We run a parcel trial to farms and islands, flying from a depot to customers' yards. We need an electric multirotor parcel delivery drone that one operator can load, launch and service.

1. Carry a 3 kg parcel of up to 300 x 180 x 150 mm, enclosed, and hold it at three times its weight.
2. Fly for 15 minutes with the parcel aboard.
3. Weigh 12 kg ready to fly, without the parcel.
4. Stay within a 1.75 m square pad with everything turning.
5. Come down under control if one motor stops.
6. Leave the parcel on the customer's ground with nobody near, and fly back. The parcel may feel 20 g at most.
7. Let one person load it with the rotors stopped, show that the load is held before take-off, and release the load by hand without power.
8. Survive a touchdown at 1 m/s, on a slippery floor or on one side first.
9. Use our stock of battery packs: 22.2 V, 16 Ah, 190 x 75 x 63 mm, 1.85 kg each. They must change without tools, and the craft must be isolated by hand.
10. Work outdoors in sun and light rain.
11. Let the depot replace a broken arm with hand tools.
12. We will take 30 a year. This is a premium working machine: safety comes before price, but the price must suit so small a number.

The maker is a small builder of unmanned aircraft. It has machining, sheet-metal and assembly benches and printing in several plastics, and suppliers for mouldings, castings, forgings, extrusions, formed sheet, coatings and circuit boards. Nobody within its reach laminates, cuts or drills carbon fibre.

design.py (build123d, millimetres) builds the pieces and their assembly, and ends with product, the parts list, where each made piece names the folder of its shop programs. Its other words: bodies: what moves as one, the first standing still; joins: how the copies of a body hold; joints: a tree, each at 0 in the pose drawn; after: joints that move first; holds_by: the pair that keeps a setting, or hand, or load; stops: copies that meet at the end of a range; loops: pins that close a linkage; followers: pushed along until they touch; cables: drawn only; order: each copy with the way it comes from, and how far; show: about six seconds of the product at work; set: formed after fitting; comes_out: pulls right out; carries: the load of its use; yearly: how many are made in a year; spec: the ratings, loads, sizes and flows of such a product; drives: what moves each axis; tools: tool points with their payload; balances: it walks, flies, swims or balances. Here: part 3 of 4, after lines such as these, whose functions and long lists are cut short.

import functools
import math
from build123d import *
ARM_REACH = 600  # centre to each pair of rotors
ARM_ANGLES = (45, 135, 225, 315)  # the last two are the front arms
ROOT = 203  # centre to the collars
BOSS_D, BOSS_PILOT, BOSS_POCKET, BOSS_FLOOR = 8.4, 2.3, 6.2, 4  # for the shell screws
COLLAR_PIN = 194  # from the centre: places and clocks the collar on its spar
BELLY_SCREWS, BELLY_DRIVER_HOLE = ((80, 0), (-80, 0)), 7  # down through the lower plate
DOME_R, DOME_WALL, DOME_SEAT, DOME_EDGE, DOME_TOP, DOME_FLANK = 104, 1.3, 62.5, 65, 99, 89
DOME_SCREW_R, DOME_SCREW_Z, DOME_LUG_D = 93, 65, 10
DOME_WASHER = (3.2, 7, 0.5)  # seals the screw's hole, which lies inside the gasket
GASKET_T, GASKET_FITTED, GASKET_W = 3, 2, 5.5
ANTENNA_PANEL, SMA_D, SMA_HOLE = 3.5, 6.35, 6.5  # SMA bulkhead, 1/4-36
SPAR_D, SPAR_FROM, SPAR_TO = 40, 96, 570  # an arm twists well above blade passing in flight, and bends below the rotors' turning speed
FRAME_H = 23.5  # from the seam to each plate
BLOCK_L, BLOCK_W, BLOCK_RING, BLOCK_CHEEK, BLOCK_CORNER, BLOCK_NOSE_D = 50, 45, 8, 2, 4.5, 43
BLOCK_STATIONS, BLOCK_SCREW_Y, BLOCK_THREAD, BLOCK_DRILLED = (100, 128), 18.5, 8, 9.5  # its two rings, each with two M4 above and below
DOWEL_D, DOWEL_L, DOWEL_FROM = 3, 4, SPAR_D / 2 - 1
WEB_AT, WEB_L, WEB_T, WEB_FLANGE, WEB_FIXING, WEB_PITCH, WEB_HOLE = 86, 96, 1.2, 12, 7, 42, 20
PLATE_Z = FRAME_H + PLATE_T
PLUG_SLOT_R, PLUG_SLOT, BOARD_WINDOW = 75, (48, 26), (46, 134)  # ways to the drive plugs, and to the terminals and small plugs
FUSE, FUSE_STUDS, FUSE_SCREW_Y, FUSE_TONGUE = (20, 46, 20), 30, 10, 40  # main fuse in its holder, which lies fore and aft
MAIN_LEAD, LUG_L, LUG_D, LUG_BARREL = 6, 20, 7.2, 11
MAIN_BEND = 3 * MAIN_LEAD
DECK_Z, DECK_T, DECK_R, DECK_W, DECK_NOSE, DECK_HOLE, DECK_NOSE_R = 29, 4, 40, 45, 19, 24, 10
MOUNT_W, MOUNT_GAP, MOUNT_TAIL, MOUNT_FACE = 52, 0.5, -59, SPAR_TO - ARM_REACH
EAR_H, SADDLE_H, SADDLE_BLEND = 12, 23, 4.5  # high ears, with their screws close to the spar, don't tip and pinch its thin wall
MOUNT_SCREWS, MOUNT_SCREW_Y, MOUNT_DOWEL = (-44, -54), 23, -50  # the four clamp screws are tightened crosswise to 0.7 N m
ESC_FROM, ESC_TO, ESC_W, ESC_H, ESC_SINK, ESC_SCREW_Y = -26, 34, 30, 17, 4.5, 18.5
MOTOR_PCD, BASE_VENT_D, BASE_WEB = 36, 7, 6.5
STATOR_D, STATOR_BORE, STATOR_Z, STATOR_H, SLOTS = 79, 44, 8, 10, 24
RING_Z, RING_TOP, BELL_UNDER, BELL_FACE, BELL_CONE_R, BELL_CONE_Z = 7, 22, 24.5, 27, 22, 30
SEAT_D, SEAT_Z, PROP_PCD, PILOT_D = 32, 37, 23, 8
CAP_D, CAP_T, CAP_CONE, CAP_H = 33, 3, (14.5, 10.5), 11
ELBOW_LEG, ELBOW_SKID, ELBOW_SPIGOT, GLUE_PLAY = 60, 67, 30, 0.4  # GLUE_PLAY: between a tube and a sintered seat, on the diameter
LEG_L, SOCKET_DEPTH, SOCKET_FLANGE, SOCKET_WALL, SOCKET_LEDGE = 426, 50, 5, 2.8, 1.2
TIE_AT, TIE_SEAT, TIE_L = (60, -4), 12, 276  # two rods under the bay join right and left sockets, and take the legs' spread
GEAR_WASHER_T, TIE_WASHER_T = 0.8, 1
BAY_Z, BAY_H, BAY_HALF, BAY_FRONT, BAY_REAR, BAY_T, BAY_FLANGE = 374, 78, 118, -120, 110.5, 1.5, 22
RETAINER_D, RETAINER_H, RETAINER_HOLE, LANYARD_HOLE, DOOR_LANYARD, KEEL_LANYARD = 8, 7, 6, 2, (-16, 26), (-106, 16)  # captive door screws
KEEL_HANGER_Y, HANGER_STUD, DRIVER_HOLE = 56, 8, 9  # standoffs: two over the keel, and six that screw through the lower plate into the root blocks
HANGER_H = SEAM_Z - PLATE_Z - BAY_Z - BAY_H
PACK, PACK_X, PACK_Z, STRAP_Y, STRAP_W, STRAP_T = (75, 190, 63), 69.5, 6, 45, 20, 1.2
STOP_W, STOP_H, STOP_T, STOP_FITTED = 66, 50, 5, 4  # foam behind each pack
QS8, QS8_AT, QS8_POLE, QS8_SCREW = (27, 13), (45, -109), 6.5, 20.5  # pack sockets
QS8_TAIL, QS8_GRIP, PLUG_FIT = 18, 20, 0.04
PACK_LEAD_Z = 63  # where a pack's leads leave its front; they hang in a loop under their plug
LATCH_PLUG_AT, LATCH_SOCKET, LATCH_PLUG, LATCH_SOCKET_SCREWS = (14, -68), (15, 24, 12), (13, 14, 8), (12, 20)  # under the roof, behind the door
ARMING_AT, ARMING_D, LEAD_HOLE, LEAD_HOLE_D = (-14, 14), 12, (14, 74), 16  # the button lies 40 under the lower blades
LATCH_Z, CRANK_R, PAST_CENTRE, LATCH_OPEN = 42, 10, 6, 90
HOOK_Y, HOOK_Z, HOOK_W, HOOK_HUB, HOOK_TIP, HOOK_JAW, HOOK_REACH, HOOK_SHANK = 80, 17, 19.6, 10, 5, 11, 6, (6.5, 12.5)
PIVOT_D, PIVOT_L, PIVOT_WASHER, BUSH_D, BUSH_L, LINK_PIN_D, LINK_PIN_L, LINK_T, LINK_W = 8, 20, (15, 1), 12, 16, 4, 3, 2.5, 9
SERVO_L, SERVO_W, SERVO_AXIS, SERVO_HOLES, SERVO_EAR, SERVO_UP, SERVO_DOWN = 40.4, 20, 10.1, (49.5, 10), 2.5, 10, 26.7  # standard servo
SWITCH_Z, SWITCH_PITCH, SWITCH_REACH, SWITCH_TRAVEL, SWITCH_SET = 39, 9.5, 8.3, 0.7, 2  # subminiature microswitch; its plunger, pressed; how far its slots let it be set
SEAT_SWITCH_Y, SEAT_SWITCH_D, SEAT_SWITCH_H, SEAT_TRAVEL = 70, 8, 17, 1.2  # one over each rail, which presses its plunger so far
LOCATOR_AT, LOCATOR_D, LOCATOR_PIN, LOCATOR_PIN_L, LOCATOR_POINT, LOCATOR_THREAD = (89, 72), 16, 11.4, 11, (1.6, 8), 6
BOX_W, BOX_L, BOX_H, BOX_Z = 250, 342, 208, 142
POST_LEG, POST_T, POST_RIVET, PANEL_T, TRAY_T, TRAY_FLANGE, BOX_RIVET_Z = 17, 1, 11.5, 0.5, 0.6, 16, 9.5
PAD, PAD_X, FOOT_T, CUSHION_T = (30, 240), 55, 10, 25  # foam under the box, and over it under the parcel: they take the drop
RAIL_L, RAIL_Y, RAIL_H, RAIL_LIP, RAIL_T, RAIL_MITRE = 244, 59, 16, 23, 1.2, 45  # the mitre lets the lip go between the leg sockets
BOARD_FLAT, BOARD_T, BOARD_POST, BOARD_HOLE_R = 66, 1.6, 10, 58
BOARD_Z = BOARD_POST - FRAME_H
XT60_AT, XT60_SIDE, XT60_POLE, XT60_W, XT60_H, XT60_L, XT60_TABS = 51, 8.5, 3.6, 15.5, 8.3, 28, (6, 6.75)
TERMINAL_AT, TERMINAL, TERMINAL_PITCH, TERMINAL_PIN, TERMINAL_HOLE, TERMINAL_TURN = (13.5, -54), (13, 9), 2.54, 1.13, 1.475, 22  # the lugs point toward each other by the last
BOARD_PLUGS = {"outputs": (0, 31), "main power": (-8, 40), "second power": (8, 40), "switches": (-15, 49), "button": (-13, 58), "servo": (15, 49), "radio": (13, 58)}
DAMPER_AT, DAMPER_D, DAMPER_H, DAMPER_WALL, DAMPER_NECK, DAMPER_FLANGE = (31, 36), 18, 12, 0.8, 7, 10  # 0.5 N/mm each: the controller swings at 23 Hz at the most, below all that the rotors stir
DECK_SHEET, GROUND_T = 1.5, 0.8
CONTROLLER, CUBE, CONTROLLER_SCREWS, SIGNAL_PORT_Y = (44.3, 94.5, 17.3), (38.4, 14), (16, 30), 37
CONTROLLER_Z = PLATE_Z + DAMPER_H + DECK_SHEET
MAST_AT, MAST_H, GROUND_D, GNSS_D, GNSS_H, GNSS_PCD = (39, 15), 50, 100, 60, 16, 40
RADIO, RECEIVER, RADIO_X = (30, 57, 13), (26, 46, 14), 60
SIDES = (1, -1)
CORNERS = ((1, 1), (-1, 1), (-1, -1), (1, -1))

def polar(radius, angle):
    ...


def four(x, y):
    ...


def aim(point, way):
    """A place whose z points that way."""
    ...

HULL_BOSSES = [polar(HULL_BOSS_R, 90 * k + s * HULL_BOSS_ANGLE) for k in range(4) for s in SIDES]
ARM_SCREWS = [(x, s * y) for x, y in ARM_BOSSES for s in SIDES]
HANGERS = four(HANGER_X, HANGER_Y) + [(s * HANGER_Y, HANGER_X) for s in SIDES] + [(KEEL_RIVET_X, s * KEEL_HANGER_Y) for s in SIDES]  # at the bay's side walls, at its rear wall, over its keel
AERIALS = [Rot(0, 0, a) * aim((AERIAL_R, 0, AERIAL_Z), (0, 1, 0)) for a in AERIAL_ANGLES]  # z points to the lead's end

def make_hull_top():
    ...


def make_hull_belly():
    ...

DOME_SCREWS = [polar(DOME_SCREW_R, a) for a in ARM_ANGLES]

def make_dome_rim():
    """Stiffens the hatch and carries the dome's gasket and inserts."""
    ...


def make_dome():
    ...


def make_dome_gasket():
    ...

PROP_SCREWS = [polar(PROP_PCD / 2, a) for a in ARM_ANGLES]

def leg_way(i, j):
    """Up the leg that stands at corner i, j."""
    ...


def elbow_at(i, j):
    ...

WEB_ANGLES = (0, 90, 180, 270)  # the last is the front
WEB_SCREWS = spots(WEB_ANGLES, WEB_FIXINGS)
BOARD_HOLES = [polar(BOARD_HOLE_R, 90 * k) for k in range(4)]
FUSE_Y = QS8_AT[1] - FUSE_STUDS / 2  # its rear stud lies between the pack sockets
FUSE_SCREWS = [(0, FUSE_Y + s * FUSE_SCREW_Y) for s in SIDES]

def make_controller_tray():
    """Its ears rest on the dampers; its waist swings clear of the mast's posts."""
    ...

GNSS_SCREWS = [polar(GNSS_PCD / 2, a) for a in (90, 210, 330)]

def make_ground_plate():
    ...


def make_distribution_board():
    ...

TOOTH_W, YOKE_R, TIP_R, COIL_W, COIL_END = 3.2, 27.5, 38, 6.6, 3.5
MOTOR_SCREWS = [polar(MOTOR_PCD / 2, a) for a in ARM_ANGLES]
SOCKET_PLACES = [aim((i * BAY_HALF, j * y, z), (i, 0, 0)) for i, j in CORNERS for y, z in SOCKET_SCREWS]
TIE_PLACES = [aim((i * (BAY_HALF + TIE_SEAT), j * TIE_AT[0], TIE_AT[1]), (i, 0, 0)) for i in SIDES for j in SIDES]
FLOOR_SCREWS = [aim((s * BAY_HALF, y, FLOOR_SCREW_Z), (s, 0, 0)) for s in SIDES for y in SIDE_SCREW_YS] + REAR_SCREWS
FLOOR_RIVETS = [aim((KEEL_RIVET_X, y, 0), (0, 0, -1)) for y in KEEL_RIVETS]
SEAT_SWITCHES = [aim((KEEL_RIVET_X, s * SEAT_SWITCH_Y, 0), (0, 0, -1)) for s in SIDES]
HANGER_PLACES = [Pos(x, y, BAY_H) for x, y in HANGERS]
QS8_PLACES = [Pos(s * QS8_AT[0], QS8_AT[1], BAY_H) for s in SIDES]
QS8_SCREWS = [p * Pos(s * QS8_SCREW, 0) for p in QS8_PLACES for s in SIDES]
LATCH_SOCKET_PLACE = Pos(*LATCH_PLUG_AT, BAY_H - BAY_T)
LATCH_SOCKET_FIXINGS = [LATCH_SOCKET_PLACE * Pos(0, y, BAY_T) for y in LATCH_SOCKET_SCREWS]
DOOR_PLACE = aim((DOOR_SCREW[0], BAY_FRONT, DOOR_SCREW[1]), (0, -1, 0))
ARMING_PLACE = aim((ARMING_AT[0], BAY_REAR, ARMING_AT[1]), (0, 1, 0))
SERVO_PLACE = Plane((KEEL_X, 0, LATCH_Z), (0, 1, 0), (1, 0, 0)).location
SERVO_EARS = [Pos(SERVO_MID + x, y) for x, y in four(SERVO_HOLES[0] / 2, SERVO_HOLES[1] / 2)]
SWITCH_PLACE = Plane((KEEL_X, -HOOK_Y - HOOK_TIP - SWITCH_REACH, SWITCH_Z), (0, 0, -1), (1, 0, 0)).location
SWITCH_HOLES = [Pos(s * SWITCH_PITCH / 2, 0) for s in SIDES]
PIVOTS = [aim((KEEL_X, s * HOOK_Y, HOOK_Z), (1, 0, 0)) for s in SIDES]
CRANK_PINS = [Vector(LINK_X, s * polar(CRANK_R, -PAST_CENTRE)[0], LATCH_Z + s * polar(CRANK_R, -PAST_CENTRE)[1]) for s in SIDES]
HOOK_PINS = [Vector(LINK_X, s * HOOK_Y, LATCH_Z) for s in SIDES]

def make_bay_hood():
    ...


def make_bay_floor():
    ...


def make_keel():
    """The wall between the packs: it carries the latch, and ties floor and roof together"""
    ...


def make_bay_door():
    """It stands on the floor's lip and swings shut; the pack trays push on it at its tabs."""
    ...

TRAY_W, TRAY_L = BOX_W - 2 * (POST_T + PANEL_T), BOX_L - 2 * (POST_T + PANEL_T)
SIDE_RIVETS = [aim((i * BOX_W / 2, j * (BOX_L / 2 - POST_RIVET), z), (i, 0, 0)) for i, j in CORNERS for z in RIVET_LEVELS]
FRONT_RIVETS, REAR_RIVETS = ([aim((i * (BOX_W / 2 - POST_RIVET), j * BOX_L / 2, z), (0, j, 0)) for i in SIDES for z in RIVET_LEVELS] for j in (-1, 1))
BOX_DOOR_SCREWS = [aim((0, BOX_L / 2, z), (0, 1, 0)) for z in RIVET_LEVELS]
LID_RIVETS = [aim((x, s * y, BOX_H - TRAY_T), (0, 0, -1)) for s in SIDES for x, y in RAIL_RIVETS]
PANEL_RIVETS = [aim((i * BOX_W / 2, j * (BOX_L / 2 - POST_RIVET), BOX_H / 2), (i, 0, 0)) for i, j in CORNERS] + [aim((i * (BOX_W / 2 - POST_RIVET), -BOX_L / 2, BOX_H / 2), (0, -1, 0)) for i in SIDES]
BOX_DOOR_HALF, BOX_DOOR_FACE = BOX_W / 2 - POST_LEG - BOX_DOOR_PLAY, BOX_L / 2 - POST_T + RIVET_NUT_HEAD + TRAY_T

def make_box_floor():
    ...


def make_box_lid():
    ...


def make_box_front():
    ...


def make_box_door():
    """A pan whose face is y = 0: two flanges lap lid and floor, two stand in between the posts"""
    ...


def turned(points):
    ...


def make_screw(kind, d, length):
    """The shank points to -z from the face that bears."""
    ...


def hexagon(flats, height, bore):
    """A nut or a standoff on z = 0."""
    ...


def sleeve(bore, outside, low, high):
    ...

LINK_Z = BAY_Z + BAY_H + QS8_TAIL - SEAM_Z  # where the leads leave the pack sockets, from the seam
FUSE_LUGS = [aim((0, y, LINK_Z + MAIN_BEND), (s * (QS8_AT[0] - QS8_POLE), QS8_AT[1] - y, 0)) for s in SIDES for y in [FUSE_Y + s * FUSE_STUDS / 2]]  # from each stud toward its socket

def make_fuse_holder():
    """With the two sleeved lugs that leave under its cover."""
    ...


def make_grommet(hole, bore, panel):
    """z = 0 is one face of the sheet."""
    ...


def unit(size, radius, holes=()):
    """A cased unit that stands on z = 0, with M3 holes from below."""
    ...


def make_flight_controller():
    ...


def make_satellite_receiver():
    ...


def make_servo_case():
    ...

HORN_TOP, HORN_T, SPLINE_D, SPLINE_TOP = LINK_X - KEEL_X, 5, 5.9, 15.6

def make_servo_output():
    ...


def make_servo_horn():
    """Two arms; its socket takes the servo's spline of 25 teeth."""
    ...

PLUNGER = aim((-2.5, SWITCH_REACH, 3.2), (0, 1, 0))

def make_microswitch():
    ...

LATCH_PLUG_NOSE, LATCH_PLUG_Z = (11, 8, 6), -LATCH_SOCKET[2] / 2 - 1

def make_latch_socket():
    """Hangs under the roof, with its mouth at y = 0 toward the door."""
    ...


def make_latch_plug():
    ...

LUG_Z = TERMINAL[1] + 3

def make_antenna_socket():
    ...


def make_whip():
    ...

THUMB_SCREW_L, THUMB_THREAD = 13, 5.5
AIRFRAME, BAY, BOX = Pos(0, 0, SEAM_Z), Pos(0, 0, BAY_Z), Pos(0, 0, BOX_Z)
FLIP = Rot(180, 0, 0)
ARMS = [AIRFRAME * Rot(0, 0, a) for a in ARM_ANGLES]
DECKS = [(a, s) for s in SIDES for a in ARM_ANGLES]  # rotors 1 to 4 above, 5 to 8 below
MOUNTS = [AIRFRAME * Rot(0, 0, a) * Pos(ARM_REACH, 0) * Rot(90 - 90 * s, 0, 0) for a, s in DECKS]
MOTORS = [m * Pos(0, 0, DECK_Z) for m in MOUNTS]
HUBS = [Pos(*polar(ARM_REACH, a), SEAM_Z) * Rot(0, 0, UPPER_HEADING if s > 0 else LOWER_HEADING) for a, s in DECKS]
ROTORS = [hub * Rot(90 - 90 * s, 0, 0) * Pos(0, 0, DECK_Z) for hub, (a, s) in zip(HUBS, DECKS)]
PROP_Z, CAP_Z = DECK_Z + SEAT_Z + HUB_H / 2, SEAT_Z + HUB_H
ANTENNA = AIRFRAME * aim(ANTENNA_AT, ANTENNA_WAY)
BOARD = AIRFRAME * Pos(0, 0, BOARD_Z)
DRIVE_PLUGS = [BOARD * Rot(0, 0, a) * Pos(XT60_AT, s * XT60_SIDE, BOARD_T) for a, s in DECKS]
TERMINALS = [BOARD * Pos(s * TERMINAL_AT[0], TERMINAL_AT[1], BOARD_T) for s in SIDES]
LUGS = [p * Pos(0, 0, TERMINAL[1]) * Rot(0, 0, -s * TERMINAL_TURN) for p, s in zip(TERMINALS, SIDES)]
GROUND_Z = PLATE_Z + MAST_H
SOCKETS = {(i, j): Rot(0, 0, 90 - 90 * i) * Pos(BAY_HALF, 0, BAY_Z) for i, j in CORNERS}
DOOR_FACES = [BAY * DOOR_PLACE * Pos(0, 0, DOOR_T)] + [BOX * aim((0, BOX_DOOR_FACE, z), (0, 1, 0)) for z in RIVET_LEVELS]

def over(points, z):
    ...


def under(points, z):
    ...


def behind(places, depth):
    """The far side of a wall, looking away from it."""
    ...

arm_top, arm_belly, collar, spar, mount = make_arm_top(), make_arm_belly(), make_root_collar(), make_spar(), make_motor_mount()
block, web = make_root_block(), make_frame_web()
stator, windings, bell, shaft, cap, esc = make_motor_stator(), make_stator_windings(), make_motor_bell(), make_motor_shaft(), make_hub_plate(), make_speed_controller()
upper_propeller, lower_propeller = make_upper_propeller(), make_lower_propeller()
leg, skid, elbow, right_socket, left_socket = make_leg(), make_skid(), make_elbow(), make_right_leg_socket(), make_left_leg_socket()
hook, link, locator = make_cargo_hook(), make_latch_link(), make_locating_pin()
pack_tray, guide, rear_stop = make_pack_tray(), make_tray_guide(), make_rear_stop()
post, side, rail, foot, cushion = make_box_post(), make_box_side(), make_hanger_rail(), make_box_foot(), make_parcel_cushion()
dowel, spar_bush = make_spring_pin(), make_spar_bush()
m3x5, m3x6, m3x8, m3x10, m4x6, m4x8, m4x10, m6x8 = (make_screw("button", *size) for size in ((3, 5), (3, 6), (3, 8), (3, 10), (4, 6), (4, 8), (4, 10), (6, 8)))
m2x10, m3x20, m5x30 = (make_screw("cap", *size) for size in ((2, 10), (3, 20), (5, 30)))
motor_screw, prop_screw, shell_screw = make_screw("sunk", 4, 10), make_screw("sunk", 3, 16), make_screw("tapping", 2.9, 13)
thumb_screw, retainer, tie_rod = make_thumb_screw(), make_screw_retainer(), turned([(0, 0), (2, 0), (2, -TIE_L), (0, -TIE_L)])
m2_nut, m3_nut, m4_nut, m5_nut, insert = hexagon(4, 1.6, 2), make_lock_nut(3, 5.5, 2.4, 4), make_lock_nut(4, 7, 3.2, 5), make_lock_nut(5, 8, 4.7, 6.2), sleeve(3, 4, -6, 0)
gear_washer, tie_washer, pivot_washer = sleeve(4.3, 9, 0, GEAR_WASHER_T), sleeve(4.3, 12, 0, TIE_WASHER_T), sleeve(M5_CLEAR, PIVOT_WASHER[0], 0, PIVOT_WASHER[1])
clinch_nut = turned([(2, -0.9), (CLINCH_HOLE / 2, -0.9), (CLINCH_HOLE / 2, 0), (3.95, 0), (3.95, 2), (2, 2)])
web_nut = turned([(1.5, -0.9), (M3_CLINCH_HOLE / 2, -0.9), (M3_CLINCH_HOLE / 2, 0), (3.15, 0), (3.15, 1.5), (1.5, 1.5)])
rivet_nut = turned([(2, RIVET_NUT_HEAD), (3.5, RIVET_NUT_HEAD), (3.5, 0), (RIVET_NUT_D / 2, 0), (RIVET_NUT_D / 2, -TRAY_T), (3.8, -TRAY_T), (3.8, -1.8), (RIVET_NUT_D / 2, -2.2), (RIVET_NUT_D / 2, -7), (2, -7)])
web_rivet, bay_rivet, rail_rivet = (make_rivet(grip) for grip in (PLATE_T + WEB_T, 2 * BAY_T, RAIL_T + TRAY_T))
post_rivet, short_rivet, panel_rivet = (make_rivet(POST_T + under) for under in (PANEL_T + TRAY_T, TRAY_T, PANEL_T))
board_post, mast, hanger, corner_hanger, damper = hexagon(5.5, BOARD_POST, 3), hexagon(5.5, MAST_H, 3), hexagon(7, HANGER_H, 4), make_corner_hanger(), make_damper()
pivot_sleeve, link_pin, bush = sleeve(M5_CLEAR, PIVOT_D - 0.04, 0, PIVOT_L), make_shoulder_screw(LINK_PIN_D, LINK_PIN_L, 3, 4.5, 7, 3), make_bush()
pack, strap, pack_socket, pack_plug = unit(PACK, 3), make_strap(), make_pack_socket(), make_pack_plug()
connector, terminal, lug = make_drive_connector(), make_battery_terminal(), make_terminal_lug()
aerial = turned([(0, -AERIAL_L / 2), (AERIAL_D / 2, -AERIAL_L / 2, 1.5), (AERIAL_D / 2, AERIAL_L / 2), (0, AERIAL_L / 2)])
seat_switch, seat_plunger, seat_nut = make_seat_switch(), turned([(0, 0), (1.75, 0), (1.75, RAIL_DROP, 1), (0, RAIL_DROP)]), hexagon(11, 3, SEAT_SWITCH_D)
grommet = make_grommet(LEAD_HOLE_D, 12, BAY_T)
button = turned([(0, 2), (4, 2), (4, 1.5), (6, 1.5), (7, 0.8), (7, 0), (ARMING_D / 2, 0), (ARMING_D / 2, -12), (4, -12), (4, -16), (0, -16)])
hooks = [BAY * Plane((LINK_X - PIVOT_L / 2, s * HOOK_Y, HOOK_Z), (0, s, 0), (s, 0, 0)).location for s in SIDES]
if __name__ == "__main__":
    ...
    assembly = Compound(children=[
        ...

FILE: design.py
        *[AIRFRAME * Rot(0, 0, a) * web for a in WEB_ANGLES],  # Frame web
        *[p * web_rivet for p in under(WEB_SCREWS, -PLATE_Z)],  # Web rivet
        *[p * web_nut for p in under(WEB_SCREWS, FRAME_H - WEB_T)],  # Web nut
        *[p * m3x6 for p in over(WEB_SCREWS, PLATE_Z)],  # Web screw, thread lock
        AIRFRAME * aim((0, -WEB_AT, 0), (0, 1, 0)) * make_grommet(WEB_HOLE, 15, WEB_T),  # Web grommet-1
        *[a * Plane((SPAR_FROM, 0, 0), (0, 0, 1), (1, 0, 0)).location * spar for a in ARMS],  # Spar
        *[a * aim((x, 0, 0), way) * Pos(0, 0, DOWEL_FROM) * dowel for x, way in ((COLLAR_PIN, (0, 1, 0)), (ARM_REACH + MOUNT_DOWEL, (0, 0, -1)), (BLOCK_STATIONS[0], (0, 0, 1))) for a in ARMS],  # Spar dowel
        *[a * aim((x, 0, 0), (way, 0, 0)) * spar_bush for x, way in ((SPAR_FROM, 1), (SPAR_TO, -1)) for a in ARMS],  # Spar bush
        *[a * collar for a in ARMS[:2]],  # Rear collar
        *[a * collar for a in ARMS[2:]],  # Front collar
        AIRFRAME * make_hull_top(),  # Hull top-1
        AIRFRAME * make_hull_belly(),  # Hull belly-1
        *[a * Rot(0, 0, -ARM_ANGLES[0]) * arm_top for a in ARMS],  # Arm top
        *[a * Rot(0, 0, -ARM_ANGLES[0]) * arm_belly for a in ARMS],  # Arm belly
        *[p * shell_screw for p in under(HULL_BOSSES, -BOSS_FLOOR) + [a * Pos(x, y, -BOSS_FLOOR) * FLIP for a in ARMS for x, y in ARM_SCREWS] + over(BELLY_SCREWS, -FRAME_H)],  # Shell screw
        AIRFRAME * make_dome_rim(),  # Dome rim-1
        AIRFRAME * Pos(0, 0, DOME_SEAT - GASKET_FITTED) * make_dome_gasket(),  # Dome gasket-1
        AIRFRAME * make_dome(),  # Dome-1
        *[p * insert for p in over(DOME_SCREWS, DOME_SEAT)],  # Dome insert
        *[p * sleeve(*DOME_WASHER[:2], 0, DOME_WASHER[2]) for p in over(DOME_SCREWS, DOME_SCREW_Z)],  # Dome washer
        *[p * m3x8 for p in over(DOME_SCREWS, DOME_SCREW_Z + DOME_WASHER[2])],  # Dome screw, thread lock
        ANTENNA * make_antenna_socket(),  # Antenna socket-1
        ANTENNA * hexagon(8, 2, SMA_D),  # Antenna nut-1
        ANTENNA * turned([(SMA_D / 2, 2.5), (4.5, 2.5), (4.5, 9), (0, 9), (0, 7), (SMA_D / 2, 7)]),  # Antenna plug-1
        ANTENNA * make_whip(),  # Antenna whip-1
        *[AIRFRAME * p * aerial for p in AERIALS],  # Receiver aerial

        *[m * mount for m in MOUNTS],  # Motor mount
        *[m * Pos(x, MOUNT_SCREW_Y, EAR_H) * m3x20 for m in MOUNTS for x in MOUNT_SCREWS],  # Mount screw, thread lock
        *[m * esc for m in MOUNTS],  # Speed controller
        *[m * Pos(0, s * ESC_SCREW_Y, DECK_Z - DECK_T - ESC_SINK) * FLIP * m3x8 for m in MOUNTS for s in SIDES],  # Controller screw, thread lock
        *[m * Pos(x, y, -DECK_T) * FLIP * motor_screw for m in MOTORS for x, y in MOTOR_SCREWS],  # Motor screw, thread lock
        *[m * stator for m in MOTORS],  # Motor stator
        *[m * windings for m in MOTORS],  # Motor windings
        *[r * shaft for r in ROTORS],  # Motor shaft
        *[r * bell for r in ROTORS],  # Motor bell
        *[hub * Pos(0, 0, PROP_Z) * upper_propeller for hub in HUBS[:4]],  # Upper propeller
        *[hub * Pos(0, 0, -PROP_Z) * lower_propeller for hub in HUBS[4:]],  # Lower propeller
        *[r * Pos(0, 0, CAP_Z) * cap for r in ROTORS],  # Hub plate
        *[r * Pos(x, y, CAP_Z + CAP_T) * prop_screw for r in ROTORS for x, y in PROP_SCREWS],  # Hub screw, thread lock

        BOARD * make_distribution_board(),  # Distribution board-1
        *[p * board_post for p in over(BOARD_HOLES, -FRAME_H)],  # Board post
        *[p * m3x5 for p in under(BOARD_HOLES, -PLATE_Z) + over(BOARD_HOLES, BOARD_Z + BOARD_T) + under(FUSE_SCREWS, -PLATE_Z)],  # Board screw, thread lock
        *[p * connector for p in DRIVE_PLUGS],  # Drive connector
        *[p * terminal for p in TERMINALS],  # Battery terminal
        *[p * lug for p in LUGS],  # Terminal lug
        *[p * Pos(0, 0, 1.5) * m6x8 for p in LUGS],  # Terminal screw, nylon patch
        AIRFRAME * Pos(0, FUSE_Y, -FRAME_H) * make_fuse_holder(),  # Main fuse-1
        *[p * damper for p in over(four(*DAMPER_AT), PLATE_Z)],  # Damper
        AIRFRAME * Pos(0, 0, PLATE_Z + DAMPER_H) * make_controller_tray(),  # Controller tray-1
        AIRFRAME * Pos(0, 0, CONTROLLER_Z) * make_flight_controller(),  # Flight controller-1
        *[p * mast for p in over(four(*MAST_AT), PLATE_Z)],  # Mast post
        AIRFRAME * Pos(0, 0, GROUND_Z) * make_ground_plate(),  # Ground plate-1
        AIRFRAME * Pos(0, 0, GROUND_Z + GROUND_T) * make_satellite_receiver(),  # Satellite receiver-1
        *[p * m3x6 for p in under(four(*CONTROLLER_SCREWS), PLATE_Z + DAMPER_H) + under(four(*MAST_AT), FRAME_H) + over(four(*MAST_AT), GROUND_Z + GROUND_T) + under(GNSS_SCREWS, GROUND_Z)],  # Avionics screw, nylon patch
        AIRFRAME * Pos(RADIO_X, 0, PLATE_Z) * unit(RADIO, 1.5),  # Telemetry radio-1
        AIRFRAME * Pos(-RADIO_X, 0, PLATE_Z) * unit(RECEIVER, 1.5),  # Control receiver-1

        BAY * make_bay_hood(),  # Bay hood-1
        BAY * make_bay_floor(),  # Bay floor-1
        BAY * make_keel(),  # Keel-1
        BAY * make_bay_door(),  # Bay door-1
        *[p * retainer for p in DOOR_FACES],  # Screw retainer
        *[p * Pos(0, 0, RETAINER_H) * thumb_screw for p in DOOR_FACES],  # Thumb screw
        *[BAY * p * bay_rivet for p in FLOOR_RIVETS],  # Bay rivet
        *[BAY * p * m4x6 for p in FLOOR_SCREWS],  # Floor screw, thread lock
        *[BAY * p * clinch_nut for p in behind(SOCKET_PLACES, BAY_T) + behind(FLOOR_SCREWS, 2 * BAY_T) + behind([DOOR_PLACE], BAY_T)],  # Clinch nut
        *[BAY * p * corner_hanger for p in HANGER_PLACES[:6]],  # Corner hanger
        *[BAY * p * hanger for p in HANGER_PLACES[6:]],  # Bay hanger
        *[p * m4x10 for p in over(HANGERS[6:], -FRAME_H) + [BAY * q for q in behind(HANGER_PLACES[:6], BAY_T) + behind(HANGER_PLACES[6:], 2 * BAY_T)]],  # Hanger screw, thread lock
        *[p * Pos(LEAD_HOLE) * grommet for p in (BAY * Pos(0, 0, BAY_H), AIRFRAME * Pos(0, 0, -FRAME_H))],  # Grommet
        BAY * ARMING_PLACE * button,  # Arming button-1
        BAY * behind([ARMING_PLACE], BAY_T)[0] * hexagon(14, 2, ARMING_D),  # Button nut-1
        *[BAY * p * pack_socket for p in QS8_PLACES],  # Pack socket
        BAY * LATCH_SOCKET_PLACE * make_latch_socket(),  # Latch socket-1
        BAY * LATCH_SOCKET_PLACE * make_latch_plug(),  # Latch plug-1
        *[BAY * p * m3x5 for p in behind(QS8_SCREWS, BAY_T) + LATCH_SOCKET_FIXINGS],  # Socket screw, thread lock
        *[BAY * p * pack_plug for p in QS8_PLACES],  # Pack plug
        *[BAY * Pos(s * PACK_X, 0, PACK_Z) * pack for s in SIDES],  # Battery pack
        *[BAY * Pos(x, y) * strap for x, y in four(PACK_X, STRAP_Y)],  # Pack strap
        *[BAY * Pos(s * PACK_X, 0) * pack_tray for s in SIDES],  # Pack tray
        *[BAY * Pos(s * PACK_X, 0, BAY_T) * guide for s in SIDES],  # Tray guide
        *[BAY * Plane((s * PACK_X, PACK[1] / 2 + STOP_FITTED, PACK_Z + PACK[2] / 2), (1, 0, 0), (0, -1, 0)).location * rear_stop for s in SIDES],  # Rear stop

        BAY * SERVO_PLACE * make_servo_case(),  # Latch servo-1

        BAY * SERVO_PLACE * make_servo_output(),  # Servo output-1
        BAY * SERVO_PLACE * Rot(0, 0, -PAST_CENTRE) * make_servo_horn(),  # Servo horn-1
        BAY * SERVO_PLACE * Pos(0, 0, HORN_TOP) * make_screw("cap", 3, 10),  # Horn screw, thread lock-1
        *[BAY * SERVO_PLACE * p * Pos(0, 0, SERVO_EAR) * m3x10 for p in SERVO_EARS],  # Servo screw
        *[BAY * p * m3_nut for p in behind([SERVO_PLACE * p for p in SERVO_EARS], BAY_T)],  # Servo nut
        *[p * hook for p in hooks],  # Cargo hook
        *[p * Pos(0, 0, -BUSH_L / 2) * bush for p in hooks],  # Hook bush
        *[BAY * p * Pos(0, 0, z) * pivot_washer for z in (0, HORN_TOP) for p in PIVOTS],  # Pivot washer
        *[BAY * p * Pos(0, 0, PIVOT_WASHER[1]) * pivot_sleeve for p in PIVOTS],  # Pivot sleeve
        *[BAY * p * Pos(0, 0, HORN_TOP + PIVOT_WASHER[1]) * m5x30 for p in PIVOTS],  # Hook pivot
        *[BAY * p * m5_nut for p in behind(PIVOTS, BAY_T)],  # Pivot nut
        *[BAY * Plane(a + Vector((LINK_PIN_L - LINK_T) / 2, 0, 0), b - a, (1, 0, 0)).location * link for a, b in zip(CRANK_PINS, HOOK_PINS)],  # Latch link
        *[BAY * aim(p, (1, 0, 0)) * link_pin for p in CRANK_PINS + [p - Vector((PIVOT_L - HOOK_W) / 2, 0, 0) for p in HOOK_PINS]],  # Link pin
        BAY * SWITCH_PLACE * make_microswitch(),  # Lock switch-1
        BAY * SWITCH_PLACE * PLUNGER * turned([(0, -3), (1, -3), (1, 0, 0.4), (0, 0)]),  # Switch plunger-1
        *[BAY * SWITCH_PLACE * p * Pos(0, 0, 6.4) * m2x10 for p in SWITCH_HOLES],  # Switch screw, thread lock
        *[BAY * p * m2_nut for p in behind([SWITCH_PLACE * p for p in SWITCH_HOLES], BAY_T)],  # Switch nut
        *[BAY * p * seat_switch for p in SEAT_SWITCHES],  # Seat switch
        *[BAY * p * seat_plunger for p in SEAT_SWITCHES],  # Seat plunger
        *[BAY * p * seat_nut for p in SEAT_SWITCHES],  # Seat switch nut
        *[BAY * Pos(x, y) * locator for x, y in four(*LOCATOR_AT)],  # Locating pin
        *[BAY * Pos(x, y, BAY_T) * m3x6 for x, y in four(*LOCATOR_AT)],  # Latch screw, thread lock

        *[aim(elbow_at(i, -1) + Vector(0, ELBOW_SKID, 0), (0, 1, 0)) * skid for i in SIDES],  # Skid
        *[Plane(elbow_at(i, j), (0, -j, 0), Vector(0, -j, 0).cross(leg_way(i, j))).location * elbow for i, j in CORNERS],  # Elbow
        *[aim(elbow_at(i, j) + leg_way(i, j) * ELBOW_LEG, leg_way(i, j)) * leg for i, j in CORNERS],  # Leg
        *[SOCKETS[corner] * right_socket for corner in CORNERS[::2]],  # Right leg socket
        *[SOCKETS[corner] * left_socket for corner in CORNERS[1::2]],  # Left leg socket
        *[BAY * p * Pos(0, 0, SOCKET_FLANGE) * gear_washer for p in SOCKET_PLACES],  # Gear washer
        *[BAY * p * Pos(0, 0, SOCKET_FLANGE + GEAR_WASHER_T) * m4x10 for p in SOCKET_PLACES],  # Gear screw, thread lock
        *[BAY * aim((TIE_L / 2, s * TIE_AT[0], TIE_AT[1]), (1, 0, 0)) * tie_rod for s in SIDES],  # Tie rod
        *[BAY * p * tie_washer for p in TIE_PLACES],  # Tie washer
        *[BAY * p * Pos(0, 0, TIE_WASHER_T) * m4_nut for p in TIE_PLACES],  # Tie nut

        BOX * make_box_floor(),  # Box floor-1
        BOX * make_box_lid(),  # Box lid-1
        *[BOX * Pos(x, y) * Rot(0, 0, 90 * k) * post for k, (x, y) in enumerate(four(BOX_W / 2, BOX_L / 2))],  # Box post
        *[BOX * Plane((s * TRAY_W / 2, 0, BOX_H / 2), (0, s, 0), (s, 0, 0)).location * side for s in SIDES],  # Box side
        BOX * Plane((0, -TRAY_L / 2, BOX_H / 2), (1, 0, 0), (0, -1, 0)).location * make_box_front(),  # Box front-1
        BOX * Pos(0, BOX_DOOR_FACE) * make_box_door(),  # Box door-1
        *[BOX * p * Pos(0, 0, -POST_T) * rivet_nut for p in BOX_DOOR_SCREWS],  # Rivet nut
        *[BOX * Pos(s * PAD_X, 0, -FOOT_T) * foot for s in SIDES],  # Box foot
        *[BOX * Pos(s * PAD_X, 0, TRAY_T) * cushion for s in SIDES],  # Parcel cushion
        *[BOX * Plane((0, s * RAIL_Y, BOX_H + RAIL_H / 2), (-s, 0, 0), (0, s, 0)).location * rail for s in SIDES],  # Hanger rail
        *[BOX * p * post_rivet for p in SIDE_RIVETS + FRONT_RIVETS],  # Post rivet
        *[BOX * p * short_rivet for p in REAR_RIVETS],  # Short rivet
        *[BOX * p * rail_rivet for p in LID_RIVETS],  # Rail rivet
        *[BOX * p * panel_rivet for p in PANEL_RIVETS],  # Panel rivet
    ])


# ================================================================ Product

def copies(name, first, last=None):
    return [f"{name}-{k}" for k in range(first, (last or first) + 1)]


def share(name, k, count):
    """The copies that belong to motor or arm k."""
    return copies(name, count * (k - 1) + 1, count * k)


def made(name, material, finish, **more):
    return {name: {"folder": name.lower().replace(" ", "_"), "material": material, "finish": finish, **more}}


def bought(name, what, material, finish, grams, threads=(), **more):
    return {name: {"bought": what, "material": material, "finish": finish, "grams": grams, **({"threads": list(threads)} if threads else {}), **more}}


def thread(d, pitch, start, end, male=False, at=(0, 0)):
    return {"male": male, "d": d, "pitch": pitch, "from": [*at, start], "to": [*at, end]}


def put(names, way=None, travel=30, **more):
    return {"put": [names] if isinstance(names, str) else names, **({"from": list(way), "travel": travel} if way else {}), **more}


def group(name, *steps):
    return {"group": name, "steps": list(steps)}


def lead(d, colour, place, *stations, body="frame"):
    """A wire through points and headings, given from a place; a station may name a place of its own."""
    through = []
    for point, way, *own in stations:
        where = own[0] if own else place
        start = (where * Pos(point)).position
        through.append([body, [round(v, 2) for v in start], [round(v, 3) for v in ((where * Pos(Vector(point) + Vector(way))).position - start).normalized()]])
    return {"d": d, "finish": f"{colour} rubber", "through": through}


def lanyard(body, place, *stations):
    """A steel wire that keeps a door from being lost, with a crimped stop at each end"""
    return {**lead(1, "", place, *stations, body=body), "finish": "stainless steel"}


UP, DOWN, RIGHT, LEFT, BACK, AHEAD = (0, 0, 1), (0, 0, -1), (1, 0, 0), (-1, 0, 0), (0, 1, 0), (0, -1, 0)
OUTWARD = [(*polar(1, a), 0) for a in ARM_ANGLES]
HUB_SCREW, MOTOR_SCREW, MOUNT_SCREW, ESC_SCREW, GEAR_SCREW, HANGER_SCREW, LATCH_SCREW, FLOOR_SCREW, SOCKET_SCREW = (
    f"{n} screw, thread lock" for n in ("Hub", "Motor", "Mount", "Controller", "Gear", "Hanger", "Latch", "Floor", "Socket"))
BOARD_SCREW, DOME_SCREW, HORN_SCREW, SWITCH_SCREW, BLOCK_SCREW, WEB_SCREW = (f"{n} screw, thread lock" for n in ("Board", "Dome", "Horn", "Switch", "Block", "Web"))
TERMINAL_SCREW = "Terminal screw, nylon patch"
AVIONICS_SCREW = "Avionics screw, nylon patch"  # liquid thread lock would crack the plastic cases
PROPELLERS = copies("Upper propeller", 1, 4) + copies("Lower propeller", 1, 4)
COLLARS = copies("Rear collar", 1, 2) + copies("Front collar", 1, 2)
LEG_SOCKETS = ["Right leg socket-1", "Left leg socket-1", "Right leg socket-2", "Left leg socket-2"]
SKID_OF = (1, 2, 2, 1)


def power_unit(k):
    """One motor on its half of the mount, with its controller."""
    back = DOWN if k <= 4 else UP
    return group(f"power unit {k}", put([f"Motor {part}-{k}" for part in ("stator", "windings", "bell", "shaft")]), put(f"Motor mount-{k}", back, 10), put(share(MOTOR_SCREW, k, 4), back, 15),
                 put(f"Speed controller-{k}", back, 25), put(share(ESC_SCREW, k, 2), back, 10), *([put(f"Spar dowel-{k}", back, 20)] if k > 4 else []))


def whole_arm(k):
    """Built and wired on the bench; its leads and their plugs hang from the spar's root."""
    out, inward, across = OUTWARD[k - 1], OUTWARD[k - 3], OUTWARD[k % 4]
    return group(f"arm {k}", put(f"Spar-{k}"), put(COLLARS[k - 1], inward, ROOT - SPAR_FROM + 20), put(f"Spar dowel-{k}", across, 10),
                 put(f"Root block-{k}", inward, BLOCK_L + 10), put(f"Spar dowel-{k + 8}", UP, 10), put(f"Spar bush-{k}", inward, 10), put(f"Spar bush-{k + 4}", out, 10),
                 put(f"@power unit {k + 4}", DOWN, 40), put(f"@power unit {k}", UP, 40), put(share(MOUNT_SCREW, k, 2), UP, 70), put(share(MOUNT_SCREW, k + 4, 2), DOWN, 70),
                 put(f"Arm belly-{k}", DOWN, 100), put(f"Arm top-{k}", UP, 100), put(share("Shell screw", k + 2, 4), DOWN, 45))


def loaded_tray(k):
    return group(f"pack {k}", put(f"Pack tray-{k}"), put(f"Rear stop-{k}", UP, 70), put(f"Battery pack-{k}", UP, 80), put([f"Pack strap-{k}", f"Pack strap-{5 - k}"], in_place="wound"))


def gear_leg(k):
    way = tuple(leg_way(*CORNERS[k - 1]))
    return group(f"leg {k}", put(f"Elbow-{k}"), put(f"Leg-{k}", way, ELBOW_SPIGOT + 5), put(LEG_SOCKETS[k - 1], way, SOCKET_DEPTH + 5))


def drive_leads(k):
    """Plus and minus from the board and the signal from the flight controller, through the spar; three phases up through a window of the motor's base."""
    mount, arm, (i, j), s, plug_z = MOUNTS[k], ARMS[k % 4], CORNERS[k % 4], DECKS[k][1], BOARD_Z + BOARD_T + XT60_H / 2
    wires = [lead(DRIVE_LEAD, colour, mount, ((XT60_AT + XT60_L, s * XT60_SIDE + pole * XT60_POLE, plug_z), RIGHT, arm),
                  *[((x, 7 * s + 2.2 * pole, plug_z), RIGHT, arm) for x in (BLOCK_STATIONS[1], ROOT)], ((MOUNT_TAIL - 20, 4 * s * pole, 10), RIGHT), ((ESC_FROM, 4 * s * pole, 10), RIGHT)) for pole, colour in ((1, "red"), (-1, "black"))]
    wires.append(lead(1.8, "white", mount, ((i * CONTROLLER[0] / 2, j * SIGNAL_PORT_Y + 2.5 * i * s, PORT_Z), (i, 0, 0), AIRFRAME), ((PLUG_SLOT_R - 3, 1.2 * s, PLATE_Z + 2), DOWN, arm),
                      *[((x, 1.2 * s, 9), RIGHT, arm) for x in (SPAR_FROM - 6, ROOT)], ((MOUNT_TAIL - 20, 0, 10), RIGHT), ((ESC_FROM, 0, 10), RIGHT)))
    return wires + [lead(2.4, "black", mount, ((x, ESC_W / 2, 13), BACK), ((x, 23, 13), BACK), ((x, 33, 23), UP), ((x, 33, DECK_Z + STATOR_Z - COIL_END + 0.5), UP)) for x in (-7, 0, 7)]


def pack_leads(s):
    """Out of a pack's front, down round a loop that lets the plug be drawn, and up into it; from the socket's inner pole to its lug on the fuse;
    from its outer pole over that link and, side by side with its fellow, through the front web to its terminal, so that their fields nearly cancel at the compass."""
    (x, y), bend, face, inward = QS8_AT, MAIN_BEND, -PACK[1] / 2, (-s, 0, 0)
    middle, low = x + QS8_POLE + bend, PACK_LEAD_Z - bend
    wires = [lead(MAIN_LEAD, colour, BAY, ((s * (middle + r), face, PACK_LEAD_Z), AHEAD), ((s * (middle + r), face - bend, low), DOWN), ((s * middle, (face - bend + y) / 2, low - r), (-s, 0.08, 0)),
                  ((s * (middle - r), y, low), UP), ((s * (middle - r), y, BAY_H - BAY_T - QS8_GRIP), UP))
             for r, colour in zip((bend, bend + 2 * QS8_POLE), ("red", "black")[::s])]
    fuse_lug, reach = AIRFRAME * FUSE_LUGS[s < 0], math.hypot(x - QS8_POLE, y - FUSE_LUGS[s < 0].position.Y)
    outer, pair, arch = s * (x + QS8_POLE), s * 0.55 * MAIN_LEAD, 3
    return wires + [lead(MAIN_LEAD, "red", fuse_lug, ((s * (x - QS8_POLE), y, LINK_Z), UP, AIRFRAME), ((0, 0, reach - bend), DOWN), ((0, 0, LUG_L - 2), DOWN)),
                    lead(MAIN_LEAD, "red" if s > 0 else "black", AIRFRAME, ((outer, y, LINK_Z), UP), ((outer, y, arch - bend), UP), ((outer - s * bend, y, arch), inward), ((pair + s * bend, y, arch), inward),
                         ((pair, y + bend, arch - 1.5), (0, 1, -0.1)), ((0, -LUG_L, LUG_Z - TERMINAL[1]), BACK, LUGS[s < 0]))]


def bay_lead(d, colour, plug, offset, *stations):
    """From a part on the bay's hood through the grommet and the lower plate to its socket on the board."""
    x, y = LEAD_HOLE[0] + offset[0], LEAD_HOLE[1] + offset[1]
    px, py = BOARD_PLUGS[plug]
    return lead(d, colour, BAY, *stations, ((x, y, BAY_H - 3), UP), ((x, y, 0), UP, AIRFRAME), (((x + px) / 2, (y + py) / 2, math.dist((x, y), (px, py)) / 2), (px - x, py - y, 0), AIRFRAME),
                ((px, py, 0), DOWN, AIRFRAME), ((px, py, PLUG_Z), DOWN, AIRFRAME))


def latch_lead(d, colour, x, *stations):
    """From a part on the floor unit forward, and round into the back of the latch's plug; the turn is its slack."""
    z, turn = BAY_H - BAY_T + LATCH_PLUG_Z, LATCH_PLUG_AT[1] - LATCH_PLUG[1] - 18
    return lead(d, colour, BAY, *stations, ((x, turn, z - 16), AHEAD), ((x, turn - 8, z - 8), UP), ((x, turn, z), BACK), ((x, LATCH_PLUG_AT[1] - LATCH_PLUG[1], z), BACK))


def controller_lead(d, colour, plug, x):
    """From a socket on the board up through the upper plate's window, in a slack bow, to the back of the flight controller."""
    px, py = BOARD_PLUGS[plug]
    return lead(d, colour, AIRFRAME, ((px, py, PLUG_Z), UP), (((px + x) / 2, (py + PORT_Y + 12) / 2, 14), (x - px, PORT_Y + 12 - py, 22)), ((x, PORT_Y + 12, PORT_Z - 12), UP), ((x, PORT_Y, PORT_Z), AHEAD))


PORT_Y, PORT_Z, PLUG_Z = CONTROLLER[1] / 2, CONTROLLER_Z + 8, BOARD_Z + BOARD_T + 4
DRIVE_LEAD, SWITCH_TAG, TRUNK_Z = 3.6, -HOOK_Y - HOOK_TIP - SWITCH_REACH - 9, BAY_H - BAY_T + LATCH_PLUG_Z - 2
ALU, STRONG_ALU, CHANNEL_ALU, SHEET, WHITE, BLUE, BLACK = "aluminium 6061-T6", "aluminium 7075-T6", "aluminium 6063-T6", "aluminium 5052-H32", "white paint", "#1c3f9e paint", "black anodised"
MOTOR = "brushless outrunner motor 87 x 27, stator 7910, 100 KV, 44.4 V, 25 A, sensorless, varnished and balanced"
SERVO = "hobby servo standard 60 g, digital, metal gears, with potentiometer, 180 deg, 2 N m"
SWITCH = "subminiature microswitch, 20 x 10, 5 A, solder"
SEAT_SWITCH = "sealed plunger switch, barrel M8 x 0.75, 30 V 0.1 A, closes after 0.6 of its travel of 2"
WHIP = "whip antenna 900 MHz, 160 long, SMA"
BOX_COPIES = (["Box floor-1", "Box lid-1", "Box front-1", "Box door-1"] + copies("Box post", 1, 4) + copies("Box side", 1, 2) + copies("Rivet nut", 1, 2) + copies("Thumb screw", 2, 3) + copies("Screw retainer", 2, 3)
              + copies("Hanger rail", 1, 2) + copies("Post rivet", 1, 12) + copies("Short rivet", 1, 4) + copies("Rail rivet", 1, 12) + copies("Panel rivet", 1, 6) + copies("Box foot", 1, 2) + copies("Parcel cushion", 1, 2))

product = {
    "name": "Coaxial eight-rotor delivery drone",
    "yearly": 30,
    "balances": True,  # it flies
    "pieces": {
        **made("Hull top", "PA12", WHITE), **made("Hull belly", "PA12", BLUE), **made("Arm top", "PA12", WHITE), **made("Arm belly", "PA12", BLUE),
        **made("Front collar", "PA12", "#14913c paint", folder="root_collar"), **made("Rear collar", "PA12", "#f5a21b paint", folder="root_collar"),
        **made("Dome", "PA12", WHITE), **made("Dome rim", "PA12", BLUE), **made("Dome gasket", "foam", "black foam"),
        **made("Lower plate", ALU, BLACK), **made("Upper plate", ALU, BLACK), **made("Root block", ALU, "aluminium"), **made("Frame web", SHEET, "aluminium"), **made("Spar", ALU, BLACK),
        **made("Motor mount", ALU, "aluminium"), **made("Hub plate", ALU, BLACK),
        **made("Distribution board", "FR4", "green"), **made("Controller tray", SHEET, BLACK), **made("Ground plate", SHEET, "aluminium"),
        **made("Bay hood", SHEET, WHITE), **made("Bay floor", SHEET, WHITE), **made("Keel", SHEET, "aluminium"), **made("Bay door", SHEET, WHITE),
        **made("Pack tray", "PA12", "white plastic"), **made("Tray guide", "PC", "black plastic"), **made("Rear stop", "foam", "black foam"), **made("Spar bush", "PA12", "white plastic"),
        **made("Cargo hook", ALU, BLACK), **made("Latch link", "phosphor bronze", "bronze"), **made("Locating pin", ALU, "gold anodised"),
        **made("Skid", ALU, BLACK), **made("Leg", STRONG_ALU, BLACK), **made("Elbow", "PA12", "#dfe2e6 paint"), **made("Right leg socket", "PA12", WHITE), **made("Left leg socket", "PA12", WHITE),
        **made("Box floor", SHEET, WHITE), **made("Box lid", SHEET, WHITE), **made("Box post", SHEET, "aluminium"), **made("Hanger rail", CHANNEL_ALU, BLACK),
        **made("Box side", SHEET, WHITE), **made("Box front", SHEET, WHITE), **made("Box door", SHEET, WHITE), **made("Box foot", "foam", "grey foam"), **made("Parcel cushion", "foam", "grey foam"),

        **bought("Motor stator", MOTOR, "aluminium and laminated steel", BLACK, 170, [thread(4, 0.7, 0, BASE_WEB, at=p) for p in MOTOR_SCREWS]), **bought("Motor windings", MOTOR, "enamelled copper", "copper", 60),
        **bought("Motor bell", MOTOR, "aluminium, steel and neodymium", BLACK, 115, [thread(3, 0.5, SEAT_Z, BELL_UNDER, at=p) for p in PROP_SCREWS]), **bought("Motor shaft", MOTOR, "stainless steel", "stainless steel", 15),
        **{name: {"bought": f"balanced propeller 700 x 290, two blades, {hand}, hub for four M3 on 23 and a pilot of 8", "material": "carbon fibre and epoxy", "finish": WHITE, "grams": 70}
           for name, hand in (("Upper propeller", "anticlockwise"), ("Lower propeller", "clockwise"))},
        **bought("Speed controller", "brushless speed controller 12S, 50 V, 60 A, with a current limit set to 25 A, potted, with input capacitors and heat sink", "aluminium and epoxy", "black plastic", 48),
        **bought("Battery pack", "lithium polymer battery pack 6S, 22.2 V, 16 Ah, 15 C, with protection board and thermistor", "lithium polymer cells", "#1b2468 plastic", 1850),
        **bought("Pack strap", "hook-and-loop battery strap, 20 wide", "fabric", "black fabric", 6),
        **bought("Pack socket", "QS8 panel connector, keyed, with gasket and covered cups, 110 A, 200 A for a minute", "PA6 and brass", "black plastic", 20, [thread(3, 0.5, 0, 3, at=(s * QS8_SCREW, 0)) for s in SIDES]),
        **bought("Pack plug", "QS8-S anti-spark plug, keyed, 110 A, 200 A for a minute", "PA6 and brass", "black plastic", 17),
        **bought("Latch socket", "panel connector 8-way, 3 mm pitch, 5 A, keyed and latching, with two M3 inserts", "PA6 and brass", "black plastic", 4, [thread(3, 0.5, 0, -5, at=(0, y)) for y in LATCH_SOCKET_SCREWS]),
        **bought("Latch plug", "cable plug 8-way, 3 mm pitch, 5 A, keyed and latching", "PA6 and brass", "black plastic", 2),
        **bought("Main fuse", "bolt-down fuse MIDI 200 A 58 V in a covered holder, two M5 studs 30 apart, with two crimped lugs", "PA6 and copper", "black plastic", 36, [thread(3, 0.5, 0, 6, at=(0, s * FUSE_SCREW_Y)) for s in SIDES]),
        **bought("Spar dowel", "slotted spring pin ISO 8752 3 x 4, heavy duty", "stainless spring steel", "stainless steel", 0.1),
        **bought("Drive connector", "XT60PW board connector with its plug, keyed, 30 A, 60 A peak", "PA6 and brass", "yellow plastic", 7),
        **bought("Battery terminal", "press-fit power terminal M6, 13 x 13, 25 pins, 250 A", "brass", "tin", 12, [thread(6, 1, TERMINAL[1], 0.5)]),
        **bought("Terminal lug", "crimped tube lug 10 mm2, M6, sleeved", "copper", "tin", 4),
        **bought("Flight controller", "flight controller with three inertial units, barometer and 14 outputs, 5 V 3 W", "plastic and aluminium", "#30343a plastic", 73,
                 [thread(3, 0.5, 0, 6, at=p) for p in four(*CONTROLLER_SCREWS)]),
        **bought("Satellite receiver", "GNSS receiver with compass and patch antenna, CAN bus, 5 V 1 W", "ABS", "black plastic", 48, [thread(3, 0.5, 0, 6, at=p) for p in GNSS_SCREWS]),
        **bought("Telemetry radio", "telemetry radio modem 900 MHz, 5 V 4 W, with coaxial lead", "aluminium", "aluminium", 25),
        **bought("Control receiver", "remote control receiver 2.4 GHz, two aerial sockets, 5 V 0.5 W", "ABS", "black plastic", 17),
        **bought("Receiver aerial", "sleeve dipole antenna 2.4 GHz, 5 x 50, with coaxial lead", "TPU", "black plastic", 3),
        **bought("Damper", "hollow damping ball 18 x 12, 30 Shore A, snaps into holes of 7 in sheet of 1.5", "silicone", "blue rubber", 1),
        **bought("Antenna socket", "SMA bulkhead socket, with a sealing ring in its flange", "brass", "gold", 3, [thread(SMA_D, 0.706, 7, -ANTENNA_PANEL, True)]),
        **bought("Antenna nut", "SMA panel nut 1/4-36", "brass", "gold", 0.5, [thread(SMA_D, 0.706, 0, 2)]),
        **bought("Antenna plug", WHIP, "brass", "gold", 3, [thread(SMA_D, 0.706, 2.5, 7)]), **bought("Antenna whip", WHIP, "TPU", "black plastic", 9),
        **bought("Latch servo", SERVO, "PA6, glass-filled", "black plastic", 58), **bought("Servo output", SERVO, "steel", "steel", 2, [thread(3, 0.5, SPLINE_TOP, SPLINE_TOP - 6)]),
        **bought("Servo horn", "two-armed servo horn, spline of 25 teeth, two M3 holes 20 apart", "aluminium", "red anodised", 4, [thread(3, 0.5, HORN_TOP, HORN_TOP - HORN_T, at=(s * CRANK_R, 0)) for s in SIDES]),
        **bought("Pivot sleeve", "spacer sleeve 5.3 x 8 x 20, ground f7, stainless", "stainless steel", "stainless steel", 4.4),
        **bought("Pivot washer", "large washer ISO7093 M5, 15 x 1, stainless", "stainless steel", "stainless steel", 1.2),
        **bought("Tie washer", "large washer ISO7093 M4, 12 x 1, stainless", "stainless steel", "stainless steel", 0.8),
        **bought("Link pin", "shoulder screw 4 x 3, M3, stainless, with locking patch", "stainless steel", "stainless steel", 1.4, [thread(3, 0.5, 0, -4.5, True)]),
        **bought("Hook bush", "sintered bronze bush 8 x 12 x 16", "sintered bronze", "bronze", 6.6),
        **bought("Lock switch", SWITCH, "PBT", "black plastic", 2), **bought("Switch plunger", SWITCH, "PBT", "red plastic", 0.1),
        **bought("Seat switch", SEAT_SWITCH, "stainless steel", "stainless steel", 5, [thread(SEAT_SWITCH_D, 0.75, 4.5, -2 * BAY_T, True)]), **bought("Seat plunger", SEAT_SWITCH, "stainless steel", "stainless steel", 0.6),
        **bought("Seat switch nut", "panel nut M8 x 0.75", "stainless steel", "stainless steel", 1.2, [thread(SEAT_SWITCH_D, 0.75, 0, 3)]),
        **bought("Arming button", "sealed momentary push button switch, barrel M12 x 0.75, 36 V 2 A", "stainless steel", "stainless steel", 8, [thread(ARMING_D, 0.75, 0, -12, True)]),
        **bought("Button nut", "panel nut M12 x 0.75", "stainless steel", "stainless steel", 1, [thread(ARMING_D, 0.75, 0, 2)]),
        **bought("Grommet", "rubber grommet for a 16 mm hole, 16 x 12, 1.5 mm panel", "rubber EPDM", "black rubber", 1.2),
        **bought("Web grommet", "rubber grommet for a 20 mm hole, 20 x 15, 1.2 mm panel", "rubber EPDM", "black rubber", 1.6),
        **{name: {"bought": f"hexagon standoff M3 x {h}, female-female, aluminium", "material": "aluminium", "finish": BLACK, "grams": round(0.055 * h, 1), "threads": [thread(3, 0.5, 0, h / 2), thread(3, 0.5, h, h / 2)]}
           for name, h in (("Board post", BOARD_POST), ("Mast post", MAST_H))},
        **bought("Bay hanger", f"hexagon standoff M4 x {HANGER_H:g}, female-female, aluminium", "aluminium", BLACK, 1.8, [thread(4, 0.7, 0, HANGER_H / 2), thread(4, 0.7, HANGER_H, HANGER_H / 2)]),
        **bought("Corner hanger", f"male-female hexagon standoff M4 x {HANGER_H:g} + {HANGER_STUD}, 7 across flats, stainless", "stainless steel", "stainless steel", 6.5,
                 [thread(4, 0.7, 0, HANGER_H / 2), thread(4, 0.7, HANGER_H, HANGER_H + HANGER_STUD, True)]),
        **bought("Rivet nut", "rivet nut M4, small head, aluminium", "aluminium", "aluminium", 0.5, [thread(4, 0.7, -1, -7)]),
        **bought("Thumb screw", "captive knurled thumb screw M4 x 13, waisted, with locking patch", "stainless steel", "stainless steel", 6, [thread(4, 0.7, THUMB_THREAD - THUMB_SCREW_L, -THUMB_SCREW_L, True)]),
        **bought("Screw retainer", "flare-in retainer for a captive M4 screw, 8 x 7, hole 6", "aluminium", "aluminium", 0.7),
        **{name: {"bought": "blind rivet ISO 15977, 3.2 x 6, with its mandrel's head", "material": "aluminium AlMg3.5", "finish": finish, "grams": 0.35, "set": True}
           for name, finish in (("Web rivet", "aluminium"), ("Bay rivet", "aluminium"), ("Post rivet", BLACK), ("Short rivet", BLACK), ("Rail rivet", BLACK), ("Panel rivet", BLACK))},
        **{name: {"bought": size, "material": "stainless steel", "finish": "blackened steel" if name == HUB_SCREW else "stainless steel"} for name, size in {
            BLOCK_SCREW: "ISO7380 M4x8", WEB_SCREW: "ISO7380 M3x6", "Web nut": "CLINCH M3", TERMINAL_SCREW: "ISO7380 M6x8", "Shell screw": "TAPPING 2.9x13", DOME_SCREW: "ISO7380 M3x8",
            MOUNT_SCREW: "ISO4762 M3x20", ESC_SCREW: "ISO7380 M3x8", MOTOR_SCREW: "ISO10642 M4x10", HUB_SCREW: "ISO10642 M3x16", BOARD_SCREW: "ISO7380 M3x5",
            AVIONICS_SCREW: "ISO7380 M3x6", FLOOR_SCREW: "ISO7380 M4x6", "Clinch nut": "CLINCH M4", HANGER_SCREW: "ISO7380 M4x10", SOCKET_SCREW: "ISO7380 M3x5", "Servo screw": "ISO7380 M3x10", HORN_SCREW: "ISO4762 M3x10",
            "Servo nut": "ISO10511 M3", "Hook pivot": "ISO4762 M5x30", "Pivot nut": "ISO7040 M5", SWITCH_SCREW: "ISO4762 M2x10", "Switch nut": "ISO4032 M2", LATCH_SCREW: "ISO7380 M3x6",
            GEAR_SCREW: "ISO7380 M4x10", "Gear washer": "ISO7089 M4", "Tie rod": f"ROD M4x{TIE_L}", "Tie nut": "ISO10511 M4"}.items()},
        "Dome insert": {"bought": "INSERT M3x6"}, "Dome washer": {"bought": "NYLON M3"},
    },
    "bodies": {
        "frame": ["Lower plate-1"],
        **{f"rotor {k}": [f"{n}-{k}" for n in ("Motor bell", "Motor shaft", "Hub plate")] + [PROPELLERS[k - 1]] + share(HUB_SCREW, k, 4) for k in range(1, 9)},
        "horn": ["Servo output-1", "Servo horn-1", f"{HORN_SCREW}-1", "Link pin-1", "Link pin-2"],
        "rear link": ["Latch link-1"], "front link": ["Latch link-2"],
        "rear hook": ["Cargo hook-1", "Hook bush-1", "Link pin-3"], "front hook": ["Cargo hook-2", "Hook bush-2", "Link pin-4"],
        "plunger": ["Switch plunger-1"], "rear plunger": ["Seat plunger-1"], "front plunger": ["Seat plunger-2"], "box": BOX_COPIES,
    },
    "joins": [
        *[pair for k in range(1, 5) for pair in (
            [f"Spar dowel-{k}", COLLARS[k - 1], "press"], [f"Spar dowel-{k + 4}", f"Motor mount-{k + 4}", "press"], [COLLARS[k - 1], f"Spar-{k}", "glue"], [f"Arm belly-{k}", f"Spar-{k}", "glue"],
            [f"Spar dowel-{k + 8}", f"Root block-{k}", "press"], [f"Root block-{k}", f"Spar-{k}", "glue"], [f"Damper-{k}", "Upper plate-1", "snap"], [f"Damper-{k}", "Controller tray-1", "snap"],
            [f"Spar-{k}", f"Motor mount-{k}", "clamp"], [f"Dome insert-{k}", "Dome rim-1", "press"],
            [f"Elbow-{k}", f"Leg-{k}", "glue"], [f"Elbow-{k}", f"Skid-{SKID_OF[k - 1]}", "glue"], [LEG_SOCKETS[k - 1], f"Leg-{k}", "glue"],
            [f"Spar bush-{k}", f"Spar-{k}", "glue"], [f"Spar bush-{k + 4}", f"Spar-{k}", "glue"],
            [f"Pack strap-{k}", f"Battery pack-{SKID_OF[k - 1]}", "tie"], [f"Pack strap-{k}", f"Pack tray-{SKID_OF[k - 1]}", "tie"])],  # closed by hook and loop on top
        *[pair for k in (1, 2) for pair in (
            [f"Hook bush-{k}", f"Cargo hook-{k}", "press"], [f"Rear stop-{k}", f"Pack tray-{k}", "glue"], [f"Tray guide-{k}", "Bay floor-1", "glue"], [f"Receiver aerial-{k}", "Hull belly-1", "glue"],
            [f"Pack plug-{k}", f"Pack socket-{k}", "press"],  # plugged by hand
            [f"Battery terminal-{k}", "Distribution board-1", "press"], [f"Rivet nut-{k}", ("Box floor-1", "Box lid-1")[k - 1], "crimp"],
            [f"Box foot-{k}", "Box floor-1", "glue"], [f"Parcel cushion-{k}", "Box floor-1", "glue"])],
        *[[panel, tray, "glue"] for panel in ("Box side-1", "Box side-2", "Box front-1") for tray in ("Box floor-1", "Box lid-1")],
        *[[f"Screw retainer-{k + 1}", door, "crimp"] for k, door in enumerate(("Bay door-1", "Box door-1", "Box door-1"))],
        *[[f"Drive connector-{k}", "Distribution board-1", "solder"] for k in range(1, 9)],
        *[[nut, sheet, "press"] for sheet, first, last in (("Bay hood-1", 1, 12), ("Bay floor-1", 13, 20), ("Keel-1", 21, 21)) for nut in copies("Clinch nut", first, last)],
        *[[nut, f"Frame web-{k}", "press"] for k in range(1, 5) for nut in share("Web nut", k, 3)],
        ["Latch plug-1", "Latch socket-1", "press"], ["Web grommet-1", "Frame web-4", "snap"],
        ["Dome rim-1", "Hull top-1", "glue"], ["Dome gasket-1", "Dome rim-1", "glue"], ["Grommet-1", "Bay hood-1", "snap"], ["Grommet-2", "Lower plate-1", "snap"],
        ["Telemetry radio-1", "Upper plate-1", "glue"], ["Control receiver-1", "Upper plate-1", "glue"],  # on adhesive tape
        ["Servo horn-1", "Servo output-1", "press"],  # a spline of 25 teeth, kept on by the horn's screw
    ],
